## Background
A regional plant-protection service lends sprayers to farm cooperatives whose fields are too small, steep or wet for tractors. Crews now carry knapsack sprayers and walk through what they have sprayed. The service will tender for a battery-powered, folding six-rotor spray drone that two people can bring on a pickup and fly along planned routes.

## Goals
- Carry 16 L (16 kg) of spray.
- Cover a swath of at least 4 m from 2 m above the crop, at 2 L/min or more in total.
- Empty a full tank on one battery charge, and land with 20% left.
- Hover full on no more than 4.5 kW.
- Give at least 1.8 times the full weight in thrust, for gusts.
- Weigh no more than 17.5 kg with batteries and an empty tank.
- Fold by hand, without tools, to stand on a 1,200 x 1,000 mm pallet, no more than 700 mm high.
- Let a crew change one damaged arm without taking off the others.

## Constraints
- Supply: 44.4 V, from two 22.2 V lithium polymer packs that fit the service's chargers.
- Landing: a touchdown at 1 m/s with a full tank leaves no lasting bend. The drone stands on a 15° slope.
- Environment: spray drift, fertiliser and dust. It is rinsed with a hose after each day's work.
- Volume: 300 a year.
- Price: no more than €6,500 each with one set of batteries, without charger.
- Processes and suppliers are open.

## Design

## What 16 kg of liquid asks of six rotors
I estimate 20.1 kg with batteries for an aluminium build, so 36.1 kg full. That is 354 N, or 59 N per rotor. The gust target asks 106 N each; I size the structure for 120 N.

Ideal hover power falls as the propeller grows, so I take 30-inch propellers. On an 815 mm radius they leave 53 mm between discs. A rotor needs an estimated 2.15 N m at 2,700 rpm in hover and 4.2 N m at 3,900 rpm for 120 N. An 8120 outrunner gives 2.6 N m rated and 5 N m peak, so it drives directly, without a reducer. Its shaft runs in two sealed 12 x 24 x 6 bearings.

| Choice | Taken | Rejected | Why it loses |
|---|---|---|---|
| Propeller | 30 inch | 22 inch | Shaft power rises from 3.65 kW (6 x 2.15 N m x 283 rad/s) by 30/22 to 5.0 kW, over the limit before losses |
| Fold | sideways | downward | Pods hang 520 - 451 - 46 = 23 mm off the ground |
| Tank | under the body | above the plates | It would cover the arms' screws, and have to come off for every arm change |
| Nozzles | four | six | The front pair would follow the rear pair's tracks, 408 mm off centre, and add no width |
| Arms, plates | aluminium | carbon laminate | Lighter, by about 0.3 kg in the outer tubes alone, but I judge 1,800 hollow laminate arms a year too dear for €6,500 |

## Getting 85 N m into a thin body
Full thrust puts 120 N x 0.71 m = 85 N m on an arm's root. One thin plate would bend, so each arm stands between two 1.5 mm plates, 47 mm apart, which take the moment as a push and a pull of at most 1.8 kN. Four M4 screws run through columns cast on the arm. At 2.9 kN of preload each and a friction of 0.2 they pass 2.3 kN.

The inner arm runs from a 46 x 40 mm root to a 39 mm round neck. Where the neck's wall is still 1.8 mm, the stress is 61 N m / 1,870 mm³ = 33 MPa. The 40 x 1 mm outer tube sees 36 MPa where it leaves its collar.

## A fold that locks by hand
The pin is vertical and 14 mm off the arm's axis. Thrust puts 120 N x 0.451 m = 54 N m on the fold. A latch on one side would carry that at one hook, so I use a sleeve that screws onto the fork (M48 x 2) and draws the outer half against its face. The sleeve alone would carry the 54 N m at 19 MPa under its grip flutes. It comes free after 7.5 turns and slides back. Three disc springs under the pin's head give about 3 N m of friction, which keeps a folded arm in place.

## Dry pods, wet arms
Water will get in at the folds. A rubber bung closes each arm's root, and a 4 mm drain lies outside the canopy. Each pod is closed below by a cover with an O-ring, and its leads pass through grommets that are slit so that they fit round leads with finished plugs. The controller hangs under the pod's deck, and a cured gap filler 1 mm thick carries its heat across.

## Standing and landing
Two hoops of 18 mm tube put the skids 622 mm apart, each with 610 mm flat on the ground. A post between the plates over each leg socket passes side loads to both plates. The side bars between the legs carry the tank.

## Liquid, batteries and leads
The packs lie side by side on the tank. Each is lifted over its tray's 13 mm lip and comes out at the rear. The pump feeds four nozzles at 0.6 L/min each, at 3 bar.

Leads and hose run inside the arms, 18.5 mm from the pin. Folding through 116° takes up 18.5 x 2.02 = 37 mm, so they lie in waves in the outer tube. The supply leads are twisted in the inner arm to spare the compass.

## Making 300 a year

| Pieces | Material | Process and what it asks |
|---|---|---|
| Inner arms | aluminium A356 | investment cast: 1° flanks, columns cast on |
| Plates; hatch | 6061 sheet; phenolic laminate | laser cut; routed |
| Fork, tongue; sleeve, collar | 7075; 6061 | turned, then milled |
| Outer tubes | 7075 tube | sawn, drilled, slotted |
| Pod housings; covers, bells, stator posts | 6061 | milled; turned |
| Pod caps, leg sockets, leg posts, tank brackets | 6063 | extruded and cut: one constant section each |
| Rotor shafts | stainless 303 | turned, ground |
| Propeller hubs; hub plates | 6061 | milled; laser cut |
| Blades | PA6-GF30 | moulded over a turned insert: 1° draft |
| Hoops; side bars | 6061; 7075 tube | bent; sawn and coped |
| Tank | HDPE | rotationally moulded: slotted brackets take up shrinkage |
| Canopy; belly | ASA | injection moulded, 2° draft; vacuum formed, 20° |
| Battery trays | 5052 sheet | laser cut, bent |
| Boots, bungs, pod grommets | EPDM | moulded |

Stators, magnet rings, bearings, pump, nozzles, connectors, avionics and batteries are bought.

## Building and repairing it
The lower plate comes first, with its board, belly and hoops. The arms are built complete on the bench and stood on it, and the upper plate closes over them. Tank, drop tubes, avionics, canopy, propellers and packs follow. To change an arm, the crew takes off the canopy and the hatch, unplugs the leads, frees the hose and takes out four screws.

## Check against the brief
- **16 L:** to be tested. The tank holds about 16.6 L up to the filler's roof, because one that shrinks 1% more than planned holds about 0.5 L less: 16.6 - 0.5 = 16.1 L. A mould for just 16 L would then miss by that half litre. The deep sump leaves 127 mm between pump and ground.
- **4 m swath:** to be tested. The nozzles span 1.63 m.
- **2 L/min:** met, 2.4 L/min at the nozzles' rating.
- **One tank per charge, 20% left:** to be tested. Spraying takes 6.7 min at about 3.1 kW on average, since power falls as the tank empties. That is 350 of 533 Wh, before transit.
- **4.5 kW in hover:** to be tested. Motors and controllers together must reach 81% efficiency.
- **1.8 times the weight in thrust:** to be tested; estimated 720 / 354 = 2.0, for 10 s.
- **17.5 kg:** missed by about 2.6 kg. This is the price of aluminium arms, folds and pods. Laminate outer tubes would win back only 0.3 kg of it, so I ask the buyer: can the crews work with 20.1 kg?
- **Folding:** met by hand, 1,008 x 943 x 599 mm against 1,200 x 1,000 x 700 mm, measured square to the skids.
- **One arm changed alone:** met, though the columns of the two side arms drag over the canopy's foam gasket on their way out and may spoil it; a torn stretch then has to be replaced, or the canopy leaks. The other four arms have to be shifted about 3 mm aside first, to pass the head of a leg screw.
- **44.4 V from two packs:** met; whether they fit the service's chargers is to be tested.
- **15° slope:** met against tipping. Even with the centre of mass at arm height, it tips only at atan(305 / 520) = 30°. Sliding is to be tested: the smooth skids need a friction of tan 15° = 0.27, and rubber sleeves if wet grass gives less.
- **Touchdown at 1 m/s:** to be tested. I estimate 155 MPa in the legs, and 230 MPa if the skids slide freely, against 240 MPa of yield. That margin is thin: if a drop test leaves a bend, the hoops need more than their 1.5 mm of wall.
- **Rinsing, spray drift, fertiliser and dust:** to be tested, above all on the motors, which are open.
- **€6,500 at 300 a year:** not costed; suppliers' prices for that volume have to be added up before release. Aluminium for laminate, sliced extrusions and six identical arms serve it.

Full throttle draws up to 330 A, which the packs bear for only 10 s; the flight controller then holds it to 180 A, or 8.0 kW. That leaves about (8.0 / 4.5)^(2/3) = 1.5 times the full weight in thrust, so I ask the buyer: are 10 s enough for gusts? If not, the packs must give more current, and the motors and their 30 A plugs need a higher rating: 1.8 times the weight takes 1.8 x 2.15 = 3.9 N m per rotor, against 2.6 N m rated.

A trade-off I accept: a side push of 100 N moves a skid an estimated 13 mm.

One gap I don't accept: there is no hardware stop circuit; pulling a battery plug isolates the packs, but means reaching in under turning propellers. A circuit apart from the flight controller has to block all six throttle signals from the pilot's transmitter; whether the motor controllers then stop, and don't hold their last throttle, is to be tested, and how to keep a fault from tripping it in flight has to be worked out.

Open points, not yet in the model that follows:
- The stop circuit: it holds up the release.
- The weight, and the 10 s of full thrust: release waits for the buyer's answers.

design.py (build123d, millimetres) builds the pieces and their assembly, and ends with product, the parts list, where each made piece names the folder of its shop programs. Its other words: bodies: what moves as one, the first standing still; joins: how the copies of a body hold; joints: a tree, each at 0 in the pose drawn; stops: copies that meet at the end of a range; cables: drawn only; order: each copy with the way it comes from, and how far; show: about six seconds of the product at work; carries: the load of its use; yearly: how many are made in a year; spec: the ratings, loads, sizes and flows of such a product; drives: what moves each axis; tools: tool points with their payload; balances: it walks, flies, swims or balances. Part 1 of 4:

FILE: design.py
"""Six-rotor crop sprayer. The filler is the front, toward -y."""

import functools
import math

from build123d import *


# Layout
ARM_Z, ROTOR_R, HINGE_R = 520, 815, 364
ARMS = (0, 60, 120, 180, 240, 300)
HANDS = (1, -1, 1, -1, 1, -1)  # 1 turns anticlockwise from above; they alternate, so that yaw is free of roll and pitch
NOZZLES = {0: 180, 60: 180, 120: 270, 180: 290}  # arm: the way that its anti-drip valve points
CLEAR = {3: 3.4, 4: 4.5, 5: 5.5, 6: 6.6}
PITCH = {3: 0.5, 4: 0.7, 5: 0.8, 6: 1}
LEAD_IN, PILOT_PLAY = 0.5, 0.05
EDGE_BREAK = 0.25  # on the cut edges of the lower plate and the trays, which hands meet

BODY_X, BODY_Y, BODY_FACET, BODY_CORNER = 138, 176, 186, 9
PLATE_T, PLATE_GAP, HATCH_T = 1.5, 47, 2.5
LOWER_TOP, UPPER_Z = ARM_Z - PLATE_GAP / 2, ARM_Z + PLATE_GAP / 2
LOWER_Z, DECK_Z, HATCH_TOP = LOWER_TOP - PLATE_T, UPPER_Z + PLATE_T, UPPER_Z + HATCH_T
UPPER_R, UPPER_FLAT, UPPER_EAR, UPPER_NOSE, ACCESS_D = 124, 34, 117, (22, 136), 9  # every leg screw is reached past the upper plate or through it
HATCH_R, HATCH_GAP, HATCH_SLOT, HATCH_SLOT_R = 66, 0.5, (9, 20), 49
SPACER_R, SPACER_D, SPACER_THREAD = 56, 6, 11
CLINCH = {3: (4.2, 6.3, 1.5), 4: (5.4, 7.9, 2)}  # self-clinching nuts: hole, diameter, height
GASKET_W, GASKET_T, GASKET_FREE = 5, 1.5, 2.5  # soft closed-cell EPDM sponge, squeezed 40%: it follows the thin plate between the canopy's screws
WINDOW_D, SOCKET_WINDOW, HOSE_HOLE, LEAD_HOLE, LEAD_HOLE_AT = 44, (10, 18), 9, 14, (-24, 124)
GROMMET_FLANGE, GROMMET_FIT, GROMMET_BARB = 1.5, 0.1, 0.3
KNIFE = 0.1  # after moulding, each grommet for leads with plugs is slit to its bores; the squeeze of its hole shuts the slits
HOSE_D, BRANCH_D, HOSE_IN, LEAD_D, LEAD_BUNDLE = 8, 6, 8, 6.5, 10.4  # each hose goes 8 into its fitting
FEED_D, THROTTLE_D, PHASE_D, SIGNAL_D, SIGNAL_HOLE = 4.5, 2.5, 3.2, 3, 5  # leads

# Canopy
CANOPY_Z, CANOPY_WALL, CANOPY_DRAFT = LOWER_TOP + GASKET_T, 2.2, 2
ROOF = [(-190, 73, 66, 59), (-114, 89, 82, 72), (-38, 98, 91, 75), (38, 90, 84, 70), (114, 71, 66, 60), (190, 58, 53, 51)]  # y; height of spine, panel, edge
SPINE_X, SPINE_Y, SPINE_FLANK, SPINE_CROWN, SPINE_EDGE = 61, 174, 20, 2, 6
SHOULDER = [(56, -174, 68), (136, -133, 46), (134, -100, 73)]  # three corners of the facet over a front arm
RIDGE_X, RIDGE_W = 84, 22
RIDGE = [(-66, 78), (-40, 91), (10, 91), (60, 84), (105, 72), (140, 55)]  # y, height
CANOPY_BLEND = 1.5  # at the feet of spine and ridges, and one wall more inside: no notch for a crack to start in
VENT_Y, VENT = -48, (5, 16)
FILTER, FILTER_Z, FILTER_SLOPE = (5.6, 17.6, 3), 85, 19  # a membrane in each vent passes air and no water
LUG_W, LUG_H, LUG_FOOT, LUG_T, LUG_SCREW_Z, LUG_SCREW_IN = 12, 17, 18, 5, 10, 13
LUGS = [(sx * BODY_X, y, 90 - 90 * sx) for sx in (1, -1) for y in (-100, 100)] + [(x, BODY_Y, 90) for x in (-20, 20)]
BOOT_W, BOOT_TOP, BOOT_L, BOOT_LIP = 53, 23.5, 6, 3
NOTCH_DRAFT = 3  # the mould's halves shut on each other along the notches' flanks, which the boots' lips cover
BOOT_GRIP, BOOT_BEAD = 1, 3  # the boot's bead is drawn free, and stretched over the arm

# Belly
BELLY_X, BELLY_FRONT, BELLY_REAR, BELLY_NOSE = 74, -170, 74, 14
BELLY_H, BELLY_DRAFT, BELLY_WALL, BELLY_SHEET = 22, 20, 1.6, 2
BELLY_FLANGE, BELLY_BRIM, BELLY_RIB_R, BELLY_RIB_H = 10, 6, 3.5, 1.5
BELLY_SCREWS = [(sx * x, y) for sx in (1, -1) for x, y in ((80, -150), (80, -45), (80, 45), (45, 80))]
BELLY_DRAIN, BELLY_DRAINS, BELLY_NOTCH = 3, [(0, -155), (0, 59)], 9
MAIN_LEAD_X, MAIN_LEAD_Z, MAIN_LEAD_HOLE = 9, LOWER_Z - 12.5, 9

# Distribution board
BOARD_D, BOARD_T, BOARD_GAP = 124, 2, 7
BOARD_Z = LOWER_Z - BOARD_GAP - BOARD_T
SOCKET_R, XT60, XT60_PITCH, XT60_HOLE = 44, (8.2, 15.6, 16), 7.2, 4.5
BRANCH_X, XT30, XT30_PITCH, XT30_HOLE = 12, (5.2, 10.2, 10), 5, 2.7
PLUG_H, MAIN_PAD_Y, MAIN_PAD_HOLE = 12, 30, 4.6

ROOT_IN, ROOT_OUT, NECK_R = 83, 195, 303
ROOT_W, ROOT_H, ROOT_CORNER, ROOT_DRAFT, NECK_D = 46, 40, 4, 1, 39
ROOT_WALL, NECK_WALL, HOSE_R = 1.8, 3.2, 107
# What gets into an arm at its fold stops at a bung in the root, and leaves by a drain outside the boot
BUNG_T, BUNG_L, BUNG_FEEDS, BUNG_THROTTLE, BUNG_BOSS = 1.5, 4, (15, 9.5), (8, 12), (-4, 11, 5.5)  # the leads pass through a boss (its flanks and underside)
ARM_DRAIN, ARM_DRAIN_R = 4, 194
PAD_Y, PAD_W = 13.5, 8  # two pads in the neck give the fork's screws 6 mm of thread
COLUMN_RS, COLUMN_Y, COLUMN_D, COLUMN_ROOT, COLUMN_FILLET = (89, 116), 26, 8, 3.5, 1

# Folding joint; x = 0 is the plane of its pin
COLLAR_D, FORK_L, FORK_SOCKET, FORK_COVERED = 44, 59, 37, 17
TUBE_COLLAR_L = 30
FOLD, PIN_Y = 116, 14
PIN_D, PIN_L, PIN_HEAD, PIN_THREAD, PIN_PLAY = 6, 16, (10, 4.5), (5, 6), 0.1  # a shoulder screw
KNUCKLE_R, KNUCKLE_FILLET, KNUCKLE_ROOM, KNUCKLE_SLOT, TONGUE_Z = 7.3, 3.2, 10, (-5.5, 7), (-5.2, 6.5)  # floor and roof of the fork's slot, and the tongue's two faces
# The pin's shoulder never seats: it is run down on three nested disc springs until the arm takes 3 N m to swing (0.2 of squeeze, 1.5 kN), and a set screw locks it.
# That takes up every tolerance of the stack, and keeps a folded arm in place up to 35 degrees of tilt. Discs and shim lie in recesses of the tongue
DISC_D, DISC_BORE, DISC_T, DISC_H, DISCS, DISC_SQUEEZE, DISC_Z = 12.5, 6.2, 0.7, 1, 3, 0.2, 4.35  # DIN 2093 A 12.5
KNUCKLE_SHIM, RECESS_PLAY, PIN_TRAVEL, PIN_LOCK, PIN_LOCK_Z = (12, 1), 0.2, 0.75, (3, 3), -7.9
PIN_Z = DISC_Z + DISC_H + (DISCS - 1) * DISC_T - DISC_SQUEEZE
PIN_FLOOR, SHIM_TOP = PIN_Z - PIN_L - PIN_TRAVEL, KNUCKLE_SLOT[0] + KNUCKLE_SHIM[1]
WAY, WAY_Y, WAY_CHAMFER = (13, 24), -4.5, 1  # hose and leads stand one over another in it, and bend at R18.5 about the pin
WAY_HOSE, WAY_THROTTLE, WAY_FEEDS = -6.7, -1.9, (7.1, 2.15)  # their heights
WAVES, WAVES_X, WAVE_STEP, WAVE_SWING = 6, 112, 41, 15  # their slack in the outer tube
TWISTS, TWIST_R, TWIST_STEP, TWIST_D = 8, 94, 22, 7.5  # quarter turns of the supply leads in the inner arm
END_WALL, FORK_BORE, SPIGOT_BORE, BARREL_BORE, BARREL_RAMP, GLUE_GAP, NECK_GAP = 11.5, 36, 34, 37.5, 6, 0.2, 0.4
# The sleeve is a union nut: it screws onto the fork, and its lip draws the tongue's head against the fork's butt face
LOCK_D, LOCK_PITCH, LOCK_L, LOCK_TURNS, LOCK_TRAVEL = 48, 2, 13, 7.5, 36  # M48 x 2, the turns that free it, and its whole way back
LOCK_X = (LOCK_D - COLLAR_D) / 2 - FORK_COVERED
HEAD_D, HEAD_L, BARREL_D = 45.5, 22, 41
SLEEVE_D, SLEEVE_L = 54, 48
SLEEVE_THREAD, SLEEVE_RELIEF, SLEEVE_PILOT, SLEEVE_PLAY = 16, 48.6, (45.8, 6), 0.2
LOCK_RING, LOCK_RING_Z, LOCK_GROOVE = (40.5, 1.5), 43.5, (43.4, 2)  # an O-ring in the lip, squeezed 20%, brakes the sleeve over its whole travel
FLUTES, FLUTE_D, FLUTE_DEPTH, FLUTE_L = 18, 12, 1.2, 38
SHOULDER_X = SLEEVE_L - FORK_COVERED + LOCK_TRAVEL
TONGUE_L = SHOULDER_X + TUBE_COLLAR_L
FORK_BOLT_X, TONGUE_BOLT_X, SPOT_D, SPOT_Y = -40, 83, 8.5, 21.6  # a short screw from each side backs the glue as a shear pin, snug on thread lock, and ends in the wall
CROSS_HOLE = 4.3  # ISO 273 fine: these screws clock the two glued joints to 0.9 degrees in all
NECK_END = HINGE_R - FORK_L + FORK_SOCKET

# Motor pod; the origin is where the rotor's axis meets the arm's
POD_D, POD_WALL, POD_BOTTOM, POD_TOP = 92, 2, -17, 11
POD_NECK_X, POD_NECK_W, POD_FILLET = -47, 62, 7
POD_DECK, POD_RECESS, SUNK_HEAD = 3.5, 2, 9  # the deck is closed under the motor
POD_WAY, POD_WAY_Z, POD_WAY_L = 19, -2.5, 4  # it passes the XT60 plug
SADDLE_L, SADDLE_D, EAR_T, CAP_EAR_T, CAP_FILLET, EAR_Y, EAR_INSET = 48, 45, 8, 6, 1.5, 26.5, 10
CLAMP_GAP, CAP_HEEL, HEEL_GAP = 0.5, 1.5, 0.3  # each ear of the cap comes down on its heel before the shell yields, and the screws then only pull on it
# The dowel stands in a cross slot of the tube, which leaves 1.5 degrees each way: each deck is levelled to the body, and then clamped
DOWEL_X, DOWEL_D, DOWEL_L, DOWEL_FIT, DOWEL_PLAY, DOWEL_SWING = -86, 4, 6, 0.02, 0.1, 1
HOSE_OUT_X, HOSE_OUT_Z, HOSE_CROSS_Z, HOSE_SLANT = -65, -30.5, -21, 45  # the hose leaves the tube here and runs under the pod
HOSE_SLOT, HOSE_SLOT_WALL, HOSE_SLOT_PLAY = (19, 10), 3.2, 1  # its grommet sits in the saddle, and stands up through a wider slot in the tube
DECK_UNDER = POD_TOP - POD_DECK

# The controller hangs under the deck; places on it are in its own coordinates. The phase pins stand out of its back, and end 1 short of the deck
ESC_D, ESC_FLATS, ESC_T, ESC_SCREW_R, ESC_GAP, MR60_PIN, MR60_TAIL = 84, (29, 38), 1.6, 37.5, 3.5, 2.5, 2.5
# A land of the deck comes down to its bridge and cools it, through a paste that cures in place and so puts no load on the board
LAND_W, LAND_Y, LAND_END, LAND_SEAT, WELL_R, ESC_PAD_T = 40, 15, 33, 8, 6.5, 1
ESC_Z = DECK_UNDER - ESC_GAP
LAND_Z = ESC_Z + ESC_PAD_T
ESC_SUPPLY, ESC_SIGNAL = [(3.5, 32), (-3.5, 32)], (-4, 23)
MR60, MR60_X, MR60_PITCH, MR60_HOLE, MR60_SOCKET_L, MR60_PLUG_L, MR60_BACK = (8, 19), -10, 5, 2.7, 12, 10, 2
PHASE_SLOT, PHASE_SLOT_R = (23, 11), 36  # it passes the motor's plug
FEED_Z, THROTTLE_Z = ESC_Z - ESC_T - FEED_D / 2, -8
SPOUT_D, SPOUT_L, TIE_W, TIE_T, TIE_BITE = 6.5, 3.5, 2.5, 1.1, 0.4  # a tie squeezes the spout of the pod's grommet onto the supply leads
STANDOFF_L, STANDOFF_FLATS, STANDOFF_STUD, STANDOFF_THREAD = 18, 5.5, 6, 8

# The pod's cover
COVER_T, COVER_PLAY, COVER_RIM, COVER_RIM_H, COVER_PAD_T, COVER_THREAD = 2, 0.2, 2.6, 5, 4, 4
COVER_RING, COVER_RING_Z, COVER_GROOVE = (85, 1.5), 2.8, (85.6, 2)  # O-ring, squeezed 20%
COVER_Z = ESC_Z - ESC_T - STANDOFF_L - COVER_T

TUBE_D, TUBE_WALL, TUBE_SHORT = 40, 1, 2
TUBE_IN = HINGE_R + SHOULDER_X
TUBE_L = ROTOR_R + POD_NECK_X - TUBE_SHORT - TUBE_IN

# Motor: an 8120 outrunner on two sealed 6901 bearings
STATOR_D, STATOR_H, STATOR_Z, STATOR_SLOTS, END_TURN = 81, 20, 17, 36, 3.5
POST_D, POST_FLANGE, POST_FLANGE_T, POST_SEAT, POST_BORE, POST_TOP, POST_SCREW_R = 30, 48, 5, 34, 21.5, 43, 20
POST_BOTTOM, LOWER_BEARING_Z = 9.5, 13.5
BEARING_BORE, BEARING_D, BEARING_W, BEARING_RACE, BEARING_FIT = 12, 24, 6, 15.8, 0.01
WAVE_T, SHIM_T, CLIP_D, CLIP_T, CLIP_GROOVE, SHAFT_TAIL = 1, 0.5, 11.5, 1, 1.1, 2
RING_Z, RING_TOP, RING_BORE, MAGNET_BORE, MAGNETS = 12.5, 39.5, 89, 82, 42
BELL_LIP, BELL_IN, BELL_RIM, BELL_CONE, BELL_TOP, BELL_BOSS = 2, 85, 44, 48, 54, 34
BELL_UNDER = POST_TOP + WAVE_T
BELL_VENT_D, BELL_VENT_R, SHAFT_HEAD, SHAFT_HEAD_T, SHAFT_FIT = 12, 31, 15, 2, 0.03
SHAFT_BORE, SHAFT_BORE_TOP = 6, 48

PROP_PITCH, PIVOT_R, BLADE_FOLD = 228.6, 32, 92
HUB_W, HUB_WING, HUB_BLOCK, HUB_WINDOW, HUB_PLATE_T, HUB_SCREW = 26, 4, 15.5, 9, 3, 8.5
HUB_LIGHT_D, HUB_LIGHT_R = 8, 19.5
# The eye is moulded round a flanged insert; the 2.1 kN of 3900 rpm give it 42 MPa, and hover 20
BLADE_ROOT_R, BLADE_ROOT_T, BLADE_DRAFT, BLADE_LAND = 16, 8, 1, 0.9
EYE_D, EYE_PLAY, EYE_FLANGE = 14, 0.1, (23, 1.6)  # the flange keys the insert, and keeps the eye's walls even
BUSH_D, BUSH_BORE, PIVOT_PLAY, WASHER_D, WASHER_T = 8, 5.2, 0.2, 22, 1
PIVOT_WAVE, PIVOT_WAVE_GAP = (16, 8.4, 0.5), 0.7  # a wave washer gives each blade about 0.5 N m of friction
BLADE_Z = BELL_TOP + HUB_WING + WASHER_T
BUSH_L = BLADE_ROOT_T + 2 * WASHER_T + PIVOT_WAVE_GAP
HUB_TOP = BELL_TOP + HUB_WING + BUSH_L
BLADE_SHANK, BLADE_STEP = 45, 28
CORE_START, CORE_RAMP, CORE_END, CORE_W, CORE_DEEP, CORE_YS = 14, 18, 44, 2.4, 3.9, (-12, -6, 0, 6, 12)  # past the eye, the shank is fluted from below
BLADE = [(19, 31, 4.5), (22, 40, 4.5), (22, 38, 4.5), (21, 34, 4.5), (20, 31, 4.5), (19, 28, 4.5), (18, 26, 4.4), (17, 23, 4.2), (16, 21, 3.9), (15, 19, 3.5), (14, 17, 3), (10, 13, 2.2)]  # leading edge, trailing edge, thickness
BLADE_MOST_PITCH, BLADE_FULL_PITCH_R = 12, 100  # the inner half twists no further than this
BLADE_ARCH = 0.025  # of the chord: the underside is hollow
BLADE_SET = 3.5  # degrees of added pitch, for the flatter section and the 2 degrees that the tip gives at full thrust

# Drop tubes
MOUNT_FLANGE, MOUNT_FLANGE_T, MOUNT_D, MOUNT_L, MOUNT_SCREW_R = 35, 3, 20, 50, 13.5
MOUNT_SLOT, MOUNT_SLOT_Z = (18, 8), -12.5  # the hose comes in here
DROP_D, DROP_WALL, DROP_L = 14, 1.5, 124
DROP_PITCH, DROP_NOSE, DROP_TIP, MOUNT_SOCKET, NOZZLE_SOCKET = 1, 2, 0.7, 20, 12  # M14 x 1 at both ends; the upper nose seats on a shoulder
NOZZLE_NUT = (17, 4)  # the nozzle is backed off up to a turn to aim its fan, and this nut locks it
DROP_THREADS = (NOZZLE_SOCKET + NOZZLE_NUT[1] + 2, MOUNT_SOCKET + 2)  # from the lower end and from the upper
MOUNT_Z = COVER_Z - COVER_PAD_T
DROP_Z = MOUNT_Z - MOUNT_L + MOUNT_SOCKET - DROP_L
NOZZLE_Z = DROP_Z + NOZZLE_SOCKET - DROP_PITCH
NOZZLE_H, NOZZLE_CAP_H = 40, 17

# Landing hoops
LEG_D, LEG_WALL, LEG_BEND = 18, 1.5, 50
RAIL_X, RAIL_Z, RAIL_Y, RAIL_END, SKID_X, SKID_Y = 100, 463, 210, 64, 311, 374
LEG_DROP = math.hypot(SKID_X - RAIL_X, RAIL_Z - LEG_D / 2)
LEG_LEAN = math.degrees(math.asin((SKID_X - RAIL_X) / LEG_DROP))
LEG_RAKE = math.degrees(math.atan2(SKID_Y - RAIL_Y, LEG_DROP))
BAR_Z, BAR_SHORT, BAR_BOLT_Y = 268, 4, 80
BAR_DROP = (RAIL_Z - BAR_Z) / math.cos(math.radians(LEG_LEAN))
BAR_X = RAIL_X + BAR_DROP * math.sin(math.radians(LEG_LEAN))
BAR_Y = RAIL_Y + BAR_DROP * math.tan(math.radians(LEG_RAKE))
LEG_SOCKET_Y, LEG_SOCKET_L, LEG_SOCKET_D, LEG_SOCKET_PLAY, LEG_SLIT = 85, 34, 24, 0.3, 3  # the cross bolt draws the slit socket onto the rail
LEG_FLANGE_W, LEG_FLANGE_T, LEG_WEB, LEG_SCREW = 28, 7, 7, (9.5, 10)
BRACE_D, BRACE_WEB = 8, 2.5  # a post over each socket takes the hoop's side moment into both plates, as a pull and a push in their planes
# Nothing is welded: a bolt square to each leg, where its holes lie on the neutral axis, draws the coped side bar on by a cross dowel
BAR_NUT_D, BAR_NUT_IN, BAR_NUT_PLAY = 8, 19, 0.2
BAR_NUT_REACH = BAR_NUT_IN * math.cos(math.radians(LEG_RAKE))
BRACKET_W, BRACKET_T, BRACKET_IN = 30, 6, 48
TANK_FLOAT = 2  # each way in the slots of brackets and trays, for a tank that shrinks 1% more or less
SADDLE_WASHER_D, SADDLE_WASHER_T = 16, 3  # it keeps the bolt from crushing the side bar

# Tank: 16.6 L up to the filler's roof, so that one that shrinks 1% more still holds 16; heights are over the floor
TANK_WALL, TANK_R, TANK_BLEND = 3, 9, 4
TANK_X, TANK_FRONT, TANK_REAR, TANK_CORNER = 176, -200, 196, (36, 65)
LEDGE_Z, TANK_WAIST, TANK_TOP, TANK_SIDE_IN, TANK_END_IN = 258, 282, 372, 52, 66
SUMP_Z, SUMP_TOP, SUMP_FLOOR = 181, (136, -165, 186), (126, -72, 174)  # half width, front, rear
FILLER_W, FILLER = 116, [(-120, 360), (-264, 360), (-275, 320), (-275, 297), (-195, 263), (-120, 263)]
FILLER_Y, NECK_OD, NECK_PITCH, NECK_L, NECK_BORE = -205, 96, 3, 20, 84
NECK_TOP = FILLER[0][1] + NECK_L
OUTLET_Y, OUTLET_D, OUTLET_PITCH, OUTLET_L, OUTLET_BORE = -16, 36, 2, 14, 20
NECK_PILOT, NECK_PILOT_L, NECK_PLAY, NECK_PLAIN = 2, 2.5, 0.3, 3  # both necks are spin welded to the tank
STRAP_Y, STRAP_W, STRAP_T, GROOVE_W, GROOVE_DEPTH = (-12, 62), 25, 1.5, 34, 4
FILLER_CAP_D, FILLER_CAP_H, FILLER_CAP_T, FILLER_CAP_SKIRT, CAP_RIBS, CAP_SEAL_T, CAP_VENT = 108, 22, 2.5, 3, 24, 2.5, 4
CAP_DRAFT, CAP_SEAT, CAP_SEAT_D, CAP_RELIEF, CAP_RELIEF_D = 0.6, 2, 92.8, 5, 96.4
TANK_BOLTS = [(sx * 152, sy * BAR_BOLT_Y) for sx in (1, -1) for sy in (1, -1)]
INSERTS = {4: 8, 6: 10}  # thread: length

# Units under the tank
PUMP_AT, PUMP_DROP, PUMP_FEET, PUMP_PORT = (0, 108), 27, (24, 30), (55, 40)
METER_AT, METER_FEET = (55, 32), 18
RADAR_AT, RADAR_FEET = (-48, 42), 30
CAMERA_AT, CAMERA_FEET = (-54, -2), 19
FOOT_T, FOOT_HOLE = 3, 5.5  # the wide holes take up 1.5 between any two of the moulded tank's inserts, and a washer bridges each
UNIT_WASHER = (9, 4.3, 0.8)  # ISO 7089 M4
UNIT_SCREWS = ([(PUMP_AT[0] + sx * PUMP_FEET[0], PUMP_AT[1] + sy * PUMP_FEET[1]) for sx in (1, -1) for sy in (1, -1)]
               + [(at[0] + s * feet, at[1]) for at, feet in ((METER_AT, METER_FEET), (RADAR_AT, RADAR_FEET), (CAMERA_AT, CAMERA_FEET)) for s in (1, -1)])

# Two batteries, each in a tray
PACK, PACK_X, PACK_Y, PACK_PAD_T = (82, 213, 44), 46, -14, 5
PACK_HANDLE, PACK_HANDLE_Z, PACK_SOCKET_Z = (70, 28, 5), 36, 20  # on the rear end
ISOLATOR, ISOLATOR_PITCH, ISOLATOR_SOCKET_L, ISOLATOR_PLUG_L = (18, 36), 18, 12, 22
SIDE_PAD, END_PAD = (190, 38, 1.5), (60, 9, 2.5)  # foam: the pack slides freely between the side pads, and squeezes the end pads 28%
TRAY_T, TRAY_BEND, TRAY_X, TRAY_Y, TRAY_H, TRAY_CORNER = 1.2, 1.5, 44, 103, 47, 5
TRAY_LIP_Y, TRAY_LIP_W, TRAY_LIP_H = 109.5, 70, 13
TRAY_SLOT, TRAY_SLOT_YS, TRAY_SLOT_ANGLE, TRAY_SCREW_YS = (60, 10), (-60, -40, -20, 0, 62, 82), 20, (-88, 39)
TRAY_SCREWS = [(s * PACK_X, PACK_Y + y) for s in (1, -1) for y in TRAY_SCREW_YS]
PACK_LANE, OVER_PACKS = 96, 445  # hose and leads keep outside this, and the packs slide out at the rear
PACK_Z, PACK_REAR = TANK_TOP + TRAY_T + PACK_PAD_T, PACK_Y + PACK[1] / 2

# Under the rear of the body
TEES, TEE_Y, TEE_RUN, TEE_DROP, TEE_LUG = [(0, 0), (48, 180), (-48, 180)], 150, 20, 16.5, 10
TEE_SCREWS = [(x, TEE_Y - TEE_LUG * math.cos(math.radians(turn))) for x, turn in TEES]
PRESS_NUTS = BELLY_SCREWS + TEE_SCREWS
LAMP, LAMP_AT = (26, 20, 8), (0, 166)  # the tail lamp shines back and down, toward the pilot

# Avionics: size and place
FLIGHT_CONTROLLER, POWER_MODULE, BUS_HUB, RECEIVER = (72, 46, 18), (40, 28, 13), (40, 28, 13), (38, 22, 11)
SATELLITE_D, SATELLITE_H, PUMP_DRIVER = 50, 15, (47, 34, 24)
POWER_AT, HUB_AT, RECEIVER_AT, SATELLITE_AT, DRIVER_AT = (92, -53), (-92, -53), (92, 52), (0, -135), (0, -132)
# A riser holds the compass up under the canopy's nose, where the paired and twisted leads turn it by less than 1 degree in hover
RISER_H, RISER_T, RISER_D, RISER_FOOT, RISER_WEB_X = 14, 1.5, 44, (36, 24), 10

BASE = (Align.CENTER, Align.CENTER, Align.MIN)
HANG = (Align.CENTER, Align.CENTER, Align.MAX)


def polar(r, angle, across=0.0):
    c, s = math.cos(math.radians(angle)), math.sin(math.radians(angle))
    return r * c - across * s, r * s + across * c


def tan(angle):
    return math.tan(math.radians(angle))


def wall_radius(arm):
    return BODY_X if arm % 180 == 0 else BODY_FACET


COLUMNS = [(r, s * COLUMN_Y) for r in COLUMN_RS for s in (1, -1)]
ROOT_SCREWS = [polar(r, a, across) for a in ARMS for r, across in COLUMNS]
SPACERS = [polar(SPACER_R, a + 30) for a in ARMS]
LUG_SCREWS = [(x - polar(LUG_SCREW_IN, a)[0], y - polar(LUG_SCREW_IN, a)[1]) for x, y, a in LUGS]
LEG_SOCKETS = [(sx * RAIL_X, sy * LEG_SOCKET_Y) for sx in (1, -1) for sy in (1, -1)]
LEG_SCREWS = [(sx * LEG_SCREW[0], sy * LEG_SCREW[1]) for sx in (1, -1) for sy in (1, -1)]
BRACE_SCREWS = [(s * LEG_SCREW[0], 0) for s in (1, -1)]
EAR_SCREWS = [(x, s * EAR_Y) for x in (POD_NECK_X - EAR_INSET, POD_NECK_X - SADDLE_L + EAR_INSET) for s in (1, -1)]
POST_SCREWS = [polar(POST_SCREW_R, a) for a in (45, 135, 225, 315)]
ESC = Pos(0, 0, ESC_Z) * Rot(0, 0, -90) * Rot(180, 0, 0)  # face down in the pod, with its supply pads toward the arm
ESC_SCREWS = [polar(ESC_SCREW_R, a) for a in (60, 180, 300)]
ESC_PHASES = [(MR60_X, k * MR60_PITCH) for k in (-1, 0, 1)]
COVER_SCREWS = [tuple((ESC * Pos(p)).position)[:2] for p in ESC_SCREWS]
POD_BORES = [(x, FEED_Z - POD_WAY_Z, FEED_D) for x, _ in ESC_SUPPLY] + [(0, THROTTLE_Z - POD_WAY_Z, THROTTLE_D)]
BUNG_BORES = [(0, z, FEED_D) for z in BUNG_FEEDS] + [(*BUNG_THROTTLE, THROTTLE_D)]
MOUNT_SCREWS = [(0, s * MOUNT_SCREW_R) for s in (1, -1)]
HUB_SCREWS = [(sx * HUB_SCREW, sy * HUB_SCREW) for sx in (1, -1) for sy in (1, -1)]
PIVOTS = [(s * PIVOT_R, 0) for s in (1, -1)]
BELL_VENTS = [polar(BELL_VENT_R, a + 30) for a in ARMS]


# ---- Shared sketches and features ----

def turned(profile):
    """A solid about z from its corners (radius, z)."""
    with BuildPart() as part:
        with BuildSketch(Plane.XZ):
            Polygon(*profile, align=None)
        revolve(axis=Axis.Z)
    return part.part


def turned_x(profile):
    """A solid about x from its corners (radius, x)."""
    with BuildPart() as part:
        with BuildSketch():
            Polygon(*[(x, r) for r, x in profile], align=None)
        revolve(axis=Axis.X)
    return part.part


def outline(corners, radius=0.0):
    if sum(a[0] * b[1] - a[1] * b[0] for a, b in zip(corners, corners[1:] + corners[:1])) < 0:
        corners = corners[::-1]
    with BuildSketch() as sketch:
        Polygon(*corners, align=None)
        if radius:
            fillet(sketch.vertices(), radius)
    return sketch.sketch


def quartered(quarter):
    half = quarter + [(-x, y) for x, y in quarter[::-1]]
    return half + [(-x, -y) for x, y in half]


def body_corners(inset=0.0):
    x, y, facet = BODY_X - inset, BODY_Y - inset, BODY_FACET - inset
    c, s = polar(1, ARMS[1])
    return quartered([(x, (facet - x * c) / s), ((facet - y * s) / c, y)])


def body_outline(inset=0.0):
    return outline(body_corners(inset), BODY_CORNER - inset)


def holes(places, d):
    with BuildSketch() as sketch:
        with Locations(*places):
            Circle(d / 2)
    return sketch.sketch


def ring(outside, bore, height):
    with BuildPart() as part:
        with BuildSketch():
            Circle(outside / 2)
            Circle(bore / 2, mode=Mode.SUBTRACT)
        extrude(amount=height)
    return part.part


def creases(part):
    normals = {}
    for face in part.faces():
        for edge in face.edges():
            normals.setdefault(edge, []).append(face.normal_at(edge @ 0.5))
    return [edge for edge, pair in normals.items() if pair[0].get_angle(pair[-1]) > 3]


def root_section(wall=0.0, lean=ROOT_DRAFT):
    """The square root of an arm; its flanks lean in from the die's parting."""
    y, z = ROOT_W / 2 - wall, ROOT_H / 2 - wall
    top = y - z * tan(lean)
    with BuildSketch() as sketch:
        Polygon((y, 0), (top, z), (-top, z), (-y, 0), (-top, -z), (top, -z), align=None)
        fillet([v for v in sketch.vertices() if abs(v.Y) > 1], ROOT_CORNER - wall)
    return sketch.sketch


# ---- Centre body ----

def make_lower_plate():
    with BuildPart() as plate:
        with BuildSketch():
            add(body_outline())
            add(holes(SPACERS + LUG_SCREWS, CLEAR[3]), mode=Mode.SUBTRACT)
            add(holes([(x + u, y + v) for x, y in LEG_SOCKETS for u, v in LEG_SCREWS + BRACE_SCREWS], CLEAR[4]), mode=Mode.SUBTRACT)
            add(holes(PRESS_NUTS, CLINCH[3][0]), mode=Mode.SUBTRACT)
            add(holes(ROOT_SCREWS, CLINCH[4][0]), mode=Mode.SUBTRACT)
            add(holes([polar(HOSE_R, a) for a in NOZZLES], HOSE_HOLE), mode=Mode.SUBTRACT)
            add(holes([LAMP_AT], SIGNAL_HOLE), mode=Mode.SUBTRACT)
            add(holes([LEAD_HOLE_AT], LEAD_HOLE), mode=Mode.SUBTRACT)
            Circle(WINDOW_D / 2, mode=Mode.SUBTRACT)
            with PolarLocations(SOCKET_R, len(ARMS)):
                RectangleRounded(*SOCKET_WINDOW, 2, mode=Mode.SUBTRACT)
        extrude(amount=PLATE_T)
    return plate.part


def hatch_outline(grow=0.0):
    return outline([polar(HATCH_R + grow, a) for a in range(0, 360, 30)], 8 + grow)


def make_upper_plate():
    quarter = [(UPPER_R, UPPER_FLAT), (UPPER_EAR, polar(UPPER_R, ARMS[1], -UPPER_FLAT)[1]), polar(UPPER_R, ARMS[1], -UPPER_FLAT), polar(UPPER_R, ARMS[1], UPPER_FLAT), UPPER_NOSE]
    with BuildPart() as plate:
        with BuildSketch():
            add(outline(quartered(quarter), 5))
            add(hatch_outline(HATCH_GAP), mode=Mode.SUBTRACT)
            add(holes(ROOT_SCREWS + [(x + u, y) for x, y in LEG_SOCKETS for u, _ in BRACE_SCREWS], CLEAR[4]), mode=Mode.SUBTRACT)
            add(holes([(x + u, y + v) for x, y in LEG_SOCKETS for u, v in LEG_SCREWS if v * y < 0], ACCESS_D), mode=Mode.SUBTRACT)
        extrude(amount=PLATE_T)
    return plate.part


def make_hatch():
    with BuildPart() as plate:
        with BuildSketch():
            add(hatch_outline())
            add(holes(SPACERS, CLEAR[3]), mode=Mode.SUBTRACT)
            with PolarLocations(HATCH_SLOT_R, len(ARMS)):
                RectangleRounded(*HATCH_SLOT, 3, mode=Mode.SUBTRACT)
        extrude(amount=HATCH_T)
    return plate.part


def make_hatch_spacer():
    length, r, core = PLATE_GAP, SPACER_D / 2, (3 - PITCH[3]) / 2
    drilled = SPACER_THREAD + 2
    end = [(0, drilled + core / tan(59)), (core, drilled), (core, SPACER_THREAD), (1.5, SPACER_THREAD), (1.5, 0), (r - 0.3, 0), (r, 0.3)]
    return turned(end + [(x, length - z) for x, z in end[::-1]])


def make_distribution_board():
    with BuildPart() as board:
        with BuildSketch():
            Circle(BOARD_D / 2)
            add(holes(SPACERS, 3.2), mode=Mode.SUBTRACT)
            add(holes([polar(SOCKET_R, a, s * XT60_PITCH / 2) for a in ARMS for s in (1, -1)], XT60_HOLE), mode=Mode.SUBTRACT)
            add(holes([(sx * BRANCH_X, sy * XT30_PITCH / 2) for sx in (1, -1) for sy in (1, -1)], XT30_HOLE), mode=Mode.SUBTRACT)
            add(holes([(s * MAIN_LEAD_X, MAIN_PAD_Y) for s in (1, -1)], MAIN_PAD_HOLE), mode=Mode.SUBTRACT)
        extrude(amount=BOARD_T)
    return board.part


def make_compass_riser():
    """It leans forward from the upper plate's nose; the origin is under the middle of its table."""
    reach = RISER_D / 2 - 5
    with BuildPart() as riser:
        with BuildSketch():
            RectangleRounded(*RISER_FOOT, 3, align=(Align.CENTER, Align.MIN))
        extrude(amount=RISER_T)
        with BuildSketch(Plane.XY.offset(RISER_H)):
            Circle(RISER_D / 2)
        extrude(amount=-RISER_T)
        for s in (1, -1):
            with BuildSketch(Plane.YZ.offset(s * RISER_WEB_X)):
                add(outline([(0, RISER_T), (RISER_FOOT[1], RISER_T), (reach, RISER_H - RISER_T), (-reach, RISER_H - RISER_T)]))
            extrude(amount=RISER_T / 2, both=True)
    return riser.part


def make_canopy_gasket():
    with BuildPart() as gasket:
        with BuildSketch():
            add(body_outline())
            add(body_outline(GASKET_W), mode=Mode.SUBTRACT)
        extrude(amount=GASKET_FREE)
    return gasket.part


def lug_corners():
    """x = 0 is the body's outline, z = 0 the top of the lower plate."""
    face = lambda z: -CANOPY_WALL - (z - GASKET_T) * tan(CANOPY_DRAFT)
    heel = -GASKET_W - 0.5
    return [(heel, 0), (heel, 3), (face(4), 4), (face(LUG_H), LUG_H), (face(LUG_H) - LUG_T, LUG_H), (face(LUG_T) - LUG_T, LUG_T), (-LUG_FOOT, LUG_T), (-LUG_FOOT, 0)]


def canopy_screw_seat():
    """On the canopy's outside at a lug, with z square to the wall; the origin is on the rim."""
    return Pos(-LUG_SCREW_Z * tan(CANOPY_DRAFT), 0, LUG_SCREW_Z) * Rot(0, 90 - CANOPY_DRAFT, 0)


def make_canopy_lug():
    with BuildPart() as lug:
        with BuildSketch(Plane.XZ):
            add(outline(lug_corners()))
        extrude(amount=LUG_W / 2, both=True)
        extrude(holes([(-LUG_SCREW_IN, 0)], 3), LUG_T, mode=Mode.SUBTRACT)
        with Locations(Pos(0, 0, GASKET_T) * canopy_screw_seat()):
            Cylinder(1.5, 10, align=HANG, mode=Mode.SUBTRACT)
    return lug.part


def crowned(y, half, top, edge, flank=0.0):
    """An arched section of the canopy, down to below its rim."""
    with BuildSketch(Plane.XZ.offset(-y)) as sketch:
        with BuildLine():
            ThreePointArc((half, edge), (0, top), (-half, edge))
            Polyline((-half, edge), (-half - flank, -10), (half + flank, -10), (half, edge))
        make_face()
    return sketch.sketch


def tapered(corners, sink):
    """A block with the canopy's draft; corners(inset) is its plan."""
    with BuildPart() as block:
        for z in (-1 if sink else 0, 110):
            with BuildSketch(Plane.XY.offset(z)):
                add(outline(corners(sink + z * tan(CANOPY_DRAFT))))
        loft(ruled=True)
    return block.part


def canopy_spine(sink):
    with BuildPart() as spine:
        loft([crowned(y, SPINE_X - sink, top - sink, top - sink - SPINE_CROWN, SPINE_FLANK) for y, top, _, _ in ROOF])
        add(tapered(lambda inset: quartered([(BODY_X, SPINE_Y - inset)]), sink), mode=Mode.INTERSECT)
        split(bisect_by=Plane.XY.offset(35), keep=Keep.TOP)
        fillet([e for e in spine.edges() if e.center().Z > 36], SPINE_EDGE - sink)
    return spine.part


@functools.cache
def canopy_body(sink=0.0):
    """The canopy as a solid; with sink, the room in it."""
    with BuildPart() as body:
        add(tapered(body_corners, sink))
        for side in (1, -1):
            a, b, c = (Vector(side * x, y, z) for x, y, z in SHOULDER)
            split(bisect_by=Plane(a, z_dir=(b - a).cross(c - a) * side).offset(-sink), keep=Keep.BOTTOM)
        loft([crowned(y, BODY_X + 6, panel - sink, edge - sink) for y, _, panel, edge in ROOF], mode=Mode.INTERSECT)
        fillet([e for e in body.edges() if e.center().Z > 1], BODY_CORNER - sink)
        add(canopy_spine(sink))
        for side in (1, -1):
            for y, top in RIDGE:
                with BuildSketch(Plane.XZ.offset(-y)):
                    with Locations((side * RIDGE_X, top - 22)):
                        Ellipse(RIDGE_W / 2 + 4 - sink, 22 - sink, rotation=180)
            loft()
        fillet([e for e in creases(body.part) if e.center().Z > 1], CANOPY_BLEND + sink)
    return body.part


def arm_notches():
    """The canopy is lowered over the arms' boots."""
    top = ARM_Z + BOOT_TOP - CANOPY_Z
    with BuildPart() as notches:
        for a in ARMS:
            with BuildSketch(Plane(polar(wall_radius(a) - 8, a), x_dir=polar(1, a + 90), z_dir=polar(1, a))):
                add(notch_section(-2, top))
            extrude(amount=14)
    return notches.part


def notch_section(bottom, top):
    y, flare = BOOT_W / 2, (top - bottom) * tan(NOTCH_DRAFT)
    with BuildSketch() as sketch:
        Polygon((y + flare, bottom), (y, top), (-y, top), (-y - flare, bottom), align=None)
        fillet(sketch.vertices().group_by(Axis.Y)[-1], ROOT_CORNER + 2)
    return sketch.sketch


def canopy_vents():
    with BuildPart() as vents:
        with BuildSketch(Plane.XY.offset(70)):
            with Locations((RIDGE_X, VENT_Y), (-RIDGE_X, VENT_Y)):
                SlotOverall(VENT[1], VENT[0], rotation=90)
        extrude(amount=40)
    return vents.part


def slab(size, thickness, corner=2.0):
    with BuildPart() as part:
        with BuildSketch():
            RectangleRounded(*size, corner)
        extrude(amount=thickness)
    return part.part


def make_vent_filter():
    return slab(FILTER[:2], FILTER[2])


def make_canopy():
    with BuildPart() as canopy:
        add(canopy_body())
        add(canopy_body(CANOPY_WALL), mode=Mode.SUBTRACT)
        add(arm_notches(), mode=Mode.SUBTRACT)
        add(canopy_vents(), mode=Mode.SUBTRACT)
        with Locations(*[Pos(x, y) * Rot(0, 0, a) * canopy_screw_seat() for x, y, a in LUGS]):
            Cylinder(CLEAR[3] / 2, 10, mode=Mode.SUBTRACT)
    return canopy.part


def boot_bore():
    with BuildPart() as bore:
        extrude(Plane.YZ.offset(-BOOT_L) * root_section(BOOT_GRIP), BOOT_BEAD, dir=(1, 0, 0))
        extrude(Plane.YZ.offset(BOOT_LIP) * root_section(), BOOT_LIP + BOOT_L - BOOT_BEAD, dir=(-1, 0, 0))
    return bore.part


def make_arm_boot():
    """x = 0 is the canopy's rim."""
    bottom = CANOPY_Z - ARM_Z
    with BuildPart() as boot:
        with BuildSketch(Plane.YZ):
            add(notch_section(bottom, BOOT_TOP))
        extrude(amount=-BOOT_L)
        with BuildSketch(Plane.YZ) as lip:
            with Locations((0, bottom)):
                Rectangle(BOOT_W + 2 * BOOT_LIP, BOOT_TOP + 2 - bottom, align=(Align.CENTER, Align.MIN))
            fillet(lip.vertices().group_by(Axis.Y)[-1], ROOT_CORNER + 4)
        extrude(amount=BOOT_LIP)
        add(boot_bore(), mode=Mode.SUBTRACT)
    return boot.part


def belly_corners(inset=0.0):
    x, front, rear, cut = BELLY_X - inset, BELLY_FRONT + inset, BELLY_REAR - inset, BELLY_NOSE - inset * (2 - math.sqrt(2))
    return [(x, rear), (-x, rear), (-x, front + cut), (cut - x, front), (x - cut, front), (x, front + cut)]


def belly_body(sink=0.0):
    """The dish hangs from z = 0; with sink, the room in it."""
    with BuildPart() as dish:
        for z in (1, sink - BELLY_H):
            with BuildSketch(Plane.XY.offset(z)):
                add(outline(belly_corners(sink / math.cos(math.radians(BELLY_DRAFT)) - z * tan(BELLY_DRAFT))))
        loft(ruled=True)
        fillet([e for e in dish.edges() if e.center().Z < 0], 6 - sink)
        with Locations(Pos(0, BELLY_FRONT, 0) * Rot(BELLY_DRAFT, 0, 0) * Pos(0, BELLY_RIB_R - BELLY_RIB_H, 2 - BELLY_H * 0.75)):
            Cylinder(BELLY_RIB_R - sink, BELLY_H * 0.75, align=BASE)
            Sphere(BELLY_RIB_R - sink)
    return dish.part


def belly_flange():
    x, front, rear = BELLY_X + BELLY_FLANGE, BELLY_FRONT - BELLY_BRIM, BELLY_REAR + BELLY_FLANGE
    with BuildSketch() as flange:
        add(outline([(x, rear), (-x, rear), (-x, front + 18), (18 - x, front), (x - 18, front), (x, front + 18)], BELLY_FLANGE))
        for u, v in ROOT_SCREWS:
            if BELLY_X < abs(u) < x and v < rear:
                SlotCenterPoint((1.1 * u, v), (u, v), BELLY_NOTCH, mode=Mode.SUBTRACT)
    return flange.sketch


def make_belly():
    with BuildPart() as belly:
        add(belly_body())
        split(bisect_by=Plane.XY, keep=Keep.BOTTOM)
        extrude(belly_flange(), -BELLY_WALL)
        add(belly_body(BELLY_WALL), mode=Mode.SUBTRACT)
        extrude(holes(BELLY_SCREWS, CLEAR[3]), -BELLY_WALL, mode=Mode.SUBTRACT)
        extrude(holes(BELLY_DRAINS, BELLY_DRAIN), -BELLY_H, mode=Mode.SUBTRACT)
        with BuildSketch(Plane.XZ.offset(-BELLY_REAR)):
            with Locations(*[(s * MAIN_LEAD_X, MAIN_LEAD_Z - LOWER_Z) for s in (1, -1)]):
                Circle(MAIN_LEAD_HOLE / 2)
        extrude(amount=12, mode=Mode.SUBTRACT)
    return belly.part


# ---- Arms; x runs outward from the centre of the body ----

def round_section(d):
    """A circle in as many arcs as the root's section has edges, for the blend."""
    stops = [0, 36, 54, 126, 144, 180, 216, 234, 306, 324, 360]
    return Wire([Edge.make_circle(d / 2, start_angle=a, end_angle=b) for a, b in zip(stops, stops[1:])])


def square_wire(wall):
    edges = sorted(root_section(wall).edges(), key=lambda e: math.atan2((e @ 0.5).Y, (e @ 0.5).X) % math.tau)
    return Wire([e if (e @ 0.5).cross(e % 0.5).Z > 0 else e.reversed() for e in edges])


@functools.cache
def inner_arm_body(hollow=False):
    wall, end = (ROOT_WALL, NECK_WALL) if hollow else (0, 0)
    wires = [square_wire(wall), square_wire(wall), round_section(NECK_D - 2 * wall), round_section(NECK_D - 2 * end)]
    return Solid.make_loft([Plane.YZ.offset(x) * w for x, w in zip((ROOT_IN, ROOT_OUT, NECK_R, NECK_END), wires)], ruled=True)


def inner_arm_hollow():
    with BuildPart() as hollow:
        add(inner_arm_body(True))
        with BuildSketch(Plane.YZ.offset(HINGE_R + FORK_BOLT_X - PAD_W / 2)):
            with Locations(*[(s * (PAD_Y + PAD_W / 2), 0) for s in (1, -1)]):
                RectangleRounded(PAD_W, PAD_W, COLUMN_FILLET)
        extrude(amount=FORK_SOCKET, mode=Mode.SUBTRACT)
        fillet([e for e in hollow.edges(Select.NEW) if e.center().X < NECK_END - COLUMN_FILLET], COLUMN_FILLET)
    return hollow.part


def inner_arm_casting(stock=0.0):
    with BuildPart() as arm:
        add(inner_arm_body())
        with BuildSketch():
            with Locations(*[(r, y - math.copysign(COLUMN_ROOT / 2, y)) for r, y in COLUMNS]):
                SlotCenterToCenter(COLUMN_ROOT, COLUMN_D, rotation=90)
        extrude(amount=PLATE_GAP / 2 + stock, both=True)
        fillet(arm.edges(Select.NEW), COLUMN_FILLET)
        add(inner_arm_hollow(), mode=Mode.SUBTRACT)
        extrude(holes([(HOSE_R, 0)], HOSE_HOLE), -ROOT_H, mode=Mode.SUBTRACT)
    return arm.part


def make_inner_arm():
    with BuildPart() as arm:
        add(inner_arm_casting())
        extrude(holes(COLUMNS, CLEAR[4]), PLATE_GAP, both=True, mode=Mode.SUBTRACT)
        extrude(holes([(ARM_DRAIN_R, 0)], ARM_DRAIN), -ROOT_H, mode=Mode.SUBTRACT)
        with Locations((HINGE_R + FORK_BOLT_X, 0, 0)):
            Cylinder(2, COLLAR_D, rotation=(90, 0, 0), mode=Mode.SUBTRACT)
    return arm.part


def knuckle_plan(side):
    """One half of the joint from above: side -1 the fork, 1 the tongue. Butt faces stop it straight, relief faces folded."""
    dx, dy = polar(25, 90 - FOLD / 2)
    with BuildSketch() as plan:
        add(outline([(0, -28), (0, PIN_Y), (side * dx, PIN_Y + dy), (side * 110, PIN_Y + dy), (side * 110, -28)]))
        with Locations((0, PIN_Y)):
            Circle(KNUCKLE_R)
        roots = [Vector(0, PIN_Y - KNUCKLE_R), Vector(0, PIN_Y) + Vector(side * dx, dy).normalized() * KNUCKLE_R]
        fillet([plan.vertices().sort_by_distance(p)[0] for p in roots], KNUCKLE_FILLET)
    return plan.sketch


def cross_hole(x):
    """For a screw through each side of a collar, with a flat under its head."""
    with BuildPart() as drilled:
        with Locations(*[Pos(x, s * SPOT_Y, 0) * Rot(-s * 90, 0, 0) for s in (1, -1)]):
            Cylinder(SPOT_D / 2, 2, align=BASE)
        with Locations((x, 0, 0)):
            Cylinder(CROSS_HOLE / 2, COLLAR_D, rotation=(90, 0, 0))
    return drilled.part


def way_section(grow=0.0):
    """Across the arm: y, z."""
    with BuildSketch() as sketch:
        with Locations((WAY_Y, 0)):
            SlotOverall(WAY[1] + 2 * grow, WAY[0] + 2 * grow, rotation=90)
    return sketch.sketch


def lead_way(side):
    """Through the end wall of the fork (side -1) or the tongue (1), with a chamfer where the leads bend."""
    with BuildPart() as way:
        loft([Plane.YZ * way_section(WAY_CHAMFER), Plane.YZ.offset(side * WAY_CHAMFER) * way_section()], ruled=True)
        extrude(Plane.YZ * way_section(), END_WALL, dir=(side, 0, 0))
    return way.part

def fork_profiles():
    """Outside and inside, from the socket's mouth."""
    r, lock, head, socket, floor, nose = COLLAR_D / 2, LOCK_D / 2, HEAD_D / 2, (NECK_D + NECK_GAP) / 2, FORK_SOCKET - FORK_L, KNUCKLE_R + 0.5
    outside = [(r - 1, -FORK_L), (r, 1 - FORK_L), (r, -FORK_COVERED), (lock, LOCK_X), (lock, LOCK_X + LOCK_L), (head, LOCK_X + LOCK_L + lock - head), (head, nose)]
    inside = [(socket + LEAD_IN, -FORK_L), (socket, LEAD_IN - FORK_L), (socket, floor), (FORK_BORE / 2, floor), (FORK_BORE / 2, -END_WALL), (0, -END_WALL), (0, nose)]
    return outside, inside


def make_hinge_fork():
    outside, inside = fork_profiles()
    floor, roof = KNUCKLE_SLOT
    with BuildPart() as fork:
        add(turned_x(outside + inside[::-1]))
        extrude(knuckle_plan(-1), COLLAR_D, both=True, mode=Mode.INTERSECT)
        add(lead_way(-1), mode=Mode.SUBTRACT)
        with Locations((-KNUCKLE_ROOM, 0, floor)):
            Box(30, 30, roof - floor, align=Align.MIN, mode=Mode.SUBTRACT)
        extrude(holes([(0, PIN_Y)], PIN_HEAD[0] + PIN_PLAY), COLLAR_D, mode=Mode.SUBTRACT)
        extrude(holes([(0, PIN_Y)], PIN_D + PIN_PLAY), PIN_FLOOR, mode=Mode.SUBTRACT)
        extrude(holes([(0, PIN_Y)], PIN_THREAD[0]), -COLLAR_D, mode=Mode.SUBTRACT)
        with Locations((0, PIN_Y, PIN_LOCK_Z)):
            Cylinder(PIN_LOCK[0] / 2, 2 * KNUCKLE_R, rotation=(-90, 0, 0), align=BASE, mode=Mode.SUBTRACT)
        add(cross_hole(FORK_BOLT_X), mode=Mode.SUBTRACT)
    return fork.part


def tongue_profiles():
    """Outside and inside, from the spigot that is bonded into the tube."""
    spigot, barrel, head, nose = (TUBE_D - GLUE_GAP) / 2 - TUBE_WALL, BARREL_D / 2, HEAD_D / 2, -KNUCKLE_R - 0.5
    outside = [(spigot - LEAD_IN, TONGUE_L), (spigot, TONGUE_L - LEAD_IN), (spigot, SHOULDER_X), (barrel - LEAD_IN, SHOULDER_X), (barrel, SHOULDER_X - 1.5),
               (barrel, HEAD_L), (head - 0.3, HEAD_L), (head, HEAD_L - 0.3), (head, nose)]
    inside = [(SPIGOT_BORE / 2, TONGUE_L), (SPIGOT_BORE / 2, SHOULDER_X - 3), (BARREL_BORE / 2, SHOULDER_X - 3 - BARREL_RAMP), (BARREL_BORE / 2, END_WALL), (0, END_WALL), (0, nose)]
    return outside, inside


def make_hinge_tongue():
    outside, inside = tongue_profiles()
    with BuildPart() as tongue:
        add(turned_x(outside + inside[::-1]))
        extrude(knuckle_plan(1), COLLAR_D, both=True, mode=Mode.INTERSECT)
        add(lead_way(1), mode=Mode.SUBTRACT)
        for face, seat, d, side in zip(TONGUE_Z, (SHIM_TOP, DISC_Z), (KNUCKLE_SHIM[0], DISC_D), (HANG, BASE)):
            with Locations((0, PIN_Y, face)):
                Cylinder(KNUCKLE_ROOM, HEAD_D, align=side, mode=Mode.SUBTRACT)
            with Locations((0, PIN_Y, seat)):
                Cylinder((d + RECESS_PLAY) / 2, HEAD_D, align=side, mode=Mode.SUBTRACT)
        extrude(holes([(0, PIN_Y)], PIN_D + PIN_PLAY), COLLAR_D, both=True, mode=Mode.SUBTRACT)
        with Locations((TONGUE_BOLT_X, 0, 0)):
            Cylinder(2, 2 * COLLAR_D, rotation=(90, 0, 0), mode=Mode.SUBTRACT)
    return tongue.part


def collar_profiles():
    r, bore = COLLAR_D / 2, (TUBE_D + GLUE_GAP) / 2
    return [(r - LEAD_IN, TONGUE_L), (r, TONGUE_L - LEAD_IN), (r, SHOULDER_X)], [(bore + LEAD_IN, TONGUE_L), (bore, TONGUE_L - LEAD_IN), (bore, SHOULDER_X)]


def make_tube_collar():
    """It binds the tube's end, and stops the sleeve."""
    outside, inside = collar_profiles()
    with BuildPart() as collar:
        add(turned_x(outside + inside[::-1]))
        add(cross_hole(TONGUE_BOLT_X), mode=Mode.SUBTRACT)
    return collar.part


def sleeve_profiles():
    """From the mouth: thread, relief, a pilot on the tongue's head, and the lip."""
    r, relief, pilot, lip, seat = SLEEVE_D / 2, SLEEVE_RELIEF / 2, SLEEVE_PILOT[0] / 2, (BARREL_D + SLEEVE_PLAY) / 2, FORK_COVERED + HEAD_L
    outside = [(r - 1, 0), (r, 1), (r, SLEEVE_L - 2), (r - 2, SLEEVE_L)]
    inside = [(LOCK_D / 2, 0), (LOCK_D / 2, SLEEVE_THREAD), (relief, SLEEVE_THREAD), (relief, seat - SLEEVE_PILOT[1]), (pilot, seat - SLEEVE_PILOT[1]), (pilot, seat), (lip, seat), (lip, SLEEVE_L)]
    return outside, inside


def make_lock_sleeve():
    """Along z from the end that screws onto the fork."""
    outside, inside = sleeve_profiles()
    with BuildPart() as sleeve:
        add(turned(outside + inside[::-1]))
        with Locations((0, 0, LOCK_RING_Z)):
            Cylinder(LOCK_GROOVE[0] / 2, LOCK_GROOVE[1], mode=Mode.SUBTRACT)
        with Locations((0, 0, SLEEVE_L)), PolarLocations((SLEEVE_D + FLUTE_D) / 2 - FLUTE_DEPTH, FLUTES):
            Cylinder(FLUTE_D / 2, FLUTE_L, align=HANG, mode=Mode.SUBTRACT)
    return sleeve.part


def tube_slots():
    """Over the pod's saddle: across the tube for the dowel, and along it for the hose."""
    pod = ROTOR_R - TUBE_IN
    with BuildSketch() as sketch:
        with Locations((pod + DOWEL_X, 0)):
            SlotCenterToCenter(DOWEL_SWING, DOWEL_D + DOWEL_PLAY, rotation=90)
        with Locations((pod + HOSE_OUT_X, 0)):
            add(hose_slot(HOSE_SLOT_PLAY))
    return sketch.sketch


def make_outer_tube():
    with BuildPart() as tube:
        add(turned_x([(TUBE_D / 2, 0), (TUBE_D / 2, TUBE_L), (TUBE_D / 2 - TUBE_WALL, TUBE_L), (TUBE_D / 2 - TUBE_WALL, 0)]))
        with Locations((HINGE_R + TONGUE_BOLT_X - TUBE_IN, 0, 0)):
            Cylinder(CROSS_HOLE / 2, 2 * TUBE_D, rotation=(90, 0, 0), mode=Mode.SUBTRACT)
        extrude(tube_slots(), -TUBE_D, mode=Mode.SUBTRACT)
    return tube.part


# ---- Pods ----

def saddle_section(ear, root):
    """Half of the tube clamp, above its split."""
    with BuildSketch() as sketch:
        Circle(SADDLE_D / 2)
        Rectangle(POD_NECK_W, 2 * ear)
        fillet([v for v in sketch.vertices() if v.Y > 0 and abs(v.X) < SADDLE_D / 2], root)
        Circle(TUBE_D / 2, mode=Mode.SUBTRACT)
        split(bisect_by=Plane.XZ.offset(-CLAMP_GAP), keep=Keep.BOTTOM)
    return sketch.sketch


def pod_plan():
    end = POD_NECK_X - SADDLE_L
    with BuildSketch() as plan:
        Circle(POD_D / 2)
        Rectangle(-end, POD_NECK_W, align=(Align.MAX, Align.CENTER))
        fillet([v for v in plan.vertices() if abs(abs(v.Y) - POD_NECK_W / 2) < 0.01 and v.X > end + 1], POD_FILLET)
    return plan.sketch


def phase_slot(grow=0.0):
    with BuildSketch() as sketch:
        SlotOverall(PHASE_SLOT[0] + 2 * grow, PHASE_SLOT[1] + 2 * grow)
    return sketch.sketch


def deck_well():
    """Where the deck stands off the controller: all but the land over its bridge, and a seat at each screw."""
    room = POD_D / 2 - POD_WALL
    with BuildSketch() as well:
        Circle(room)
        with Locations((0, LAND_Y)):
            Rectangle(LAND_W, room, align=(Align.CENTER, Align.MIN), mode=Mode.SUBTRACT)
        with PolarLocations(ESC_SCREW_R - LAND_SEAT / 2, len(COVER_SCREWS), start_angle=90):
            RectangleRounded(room, LAND_SEAT, 2, align=(Align.MIN, Align.CENTER), mode=Mode.SUBTRACT)
        fillet([v for v in well.vertices() if abs(math.hypot(v.X, v.Y) - room) < 0.01 and abs(v.Y) > 1], WELL_R)
        add(holes(POST_SCREWS, 2 * WELL_R))
    return well.sketch


def hose_slot(grow=0.0):
    with BuildSketch() as sketch:
        SlotOverall(HOSE_SLOT[0] + 2 * grow, HOSE_SLOT[1] + 2 * grow)
    return sketch.sketch


def make_pod_housing():
    with BuildPart() as pod:
        with BuildSketch(Plane.XY.offset(POD_TOP)):
            add(pod_plan())
        extrude(amount=-POD_TOP - SADDLE_D)
        with Locations((POD_NECK_X, 0, POD_BOTTOM)):
            Box(2 * POD_D, 2 * POD_D, SADDLE_D, align=(Align.MIN, Align.CENTER, Align.MAX), mode=Mode.SUBTRACT)
        with BuildSketch(Plane.YZ.offset(POD_NECK_X)):
            Rectangle(POD_D, POD_D)
            add(saddle_section(EAR_T, POD_FILLET), rotation=180, mode=Mode.SUBTRACT)
        extrude(amount=-SADDLE_L, mode=Mode.SUBTRACT)
        room, pilot = POD_D / 2 - POD_WALL, (POST_D + PILOT_PLAY) / 2
        add(turned([(0, POD_BOTTOM), (room + LEAD_IN, POD_BOTTOM), (room, POD_BOTTOM + LEAD_IN), (room, LAND_Z), (0, LAND_Z)]), mode=Mode.SUBTRACT)
        extrude(deck_well(), DECK_UNDER, mode=Mode.SUBTRACT)
        with Locations((0, 0, POD_TOP)):
            Cylinder(pilot, POD_RECESS, align=HANG, mode=Mode.SUBTRACT)
        with Locations(*[(x, y, DECK_UNDER) for x, y in POST_SCREWS]):
            Cone(SUNK_HEAD / 2, 0, SUNK_HEAD / 2, align=BASE, mode=Mode.SUBTRACT)
        with BuildSketch():
            add(holes(POST_SCREWS, CLEAR[4]))
            add(holes(COVER_SCREWS, 3))
            with Locations((0, -PHASE_SLOT_R)):
                add(phase_slot())
        extrude(amount=POD_TOP, mode=Mode.SUBTRACT)
        extrude(holes(EAR_SCREWS, 4), POD_BOTTOM, mode=Mode.SUBTRACT)
        extrude(holes([(DOWEL_X, 0)], DOWEL_D - DOWEL_FIT) + Pos(HOSE_OUT_X, 0) * hose_slot(), -SADDLE_D, mode=Mode.SUBTRACT)
        with BuildSketch(Plane.YZ.offset(POD_NECK_X)):
            with Locations((0, POD_WAY_Z)):
                Circle(POD_WAY / 2)
        extrude(amount=10, mode=Mode.SUBTRACT)
    return pod.part


def cap_section():
    with BuildSketch() as sketch:
        add(saddle_section(CAP_EAR_T, CAP_FILLET))
        with Locations(*[(s * (POD_NECK_W - CAP_HEEL) / 2, HEEL_GAP - CLAMP_GAP) for s in (1, -1)]):
            Rectangle(CAP_HEEL, CAP_EAR_T, align=(Align.CENTER, Align.MIN))
    return sketch.sketch


def make_pod_cap():
    with BuildPart() as cap:
        with BuildSketch(Plane.YZ.offset(POD_NECK_X - CLAMP_GAP)):
            add(cap_section())
        extrude(amount=CLAMP_GAP - SADDLE_L)
        extrude(holes(EAR_SCREWS, CLEAR[4]), CAP_EAR_T + 1, mode=Mode.SUBTRACT)
    return cap.part
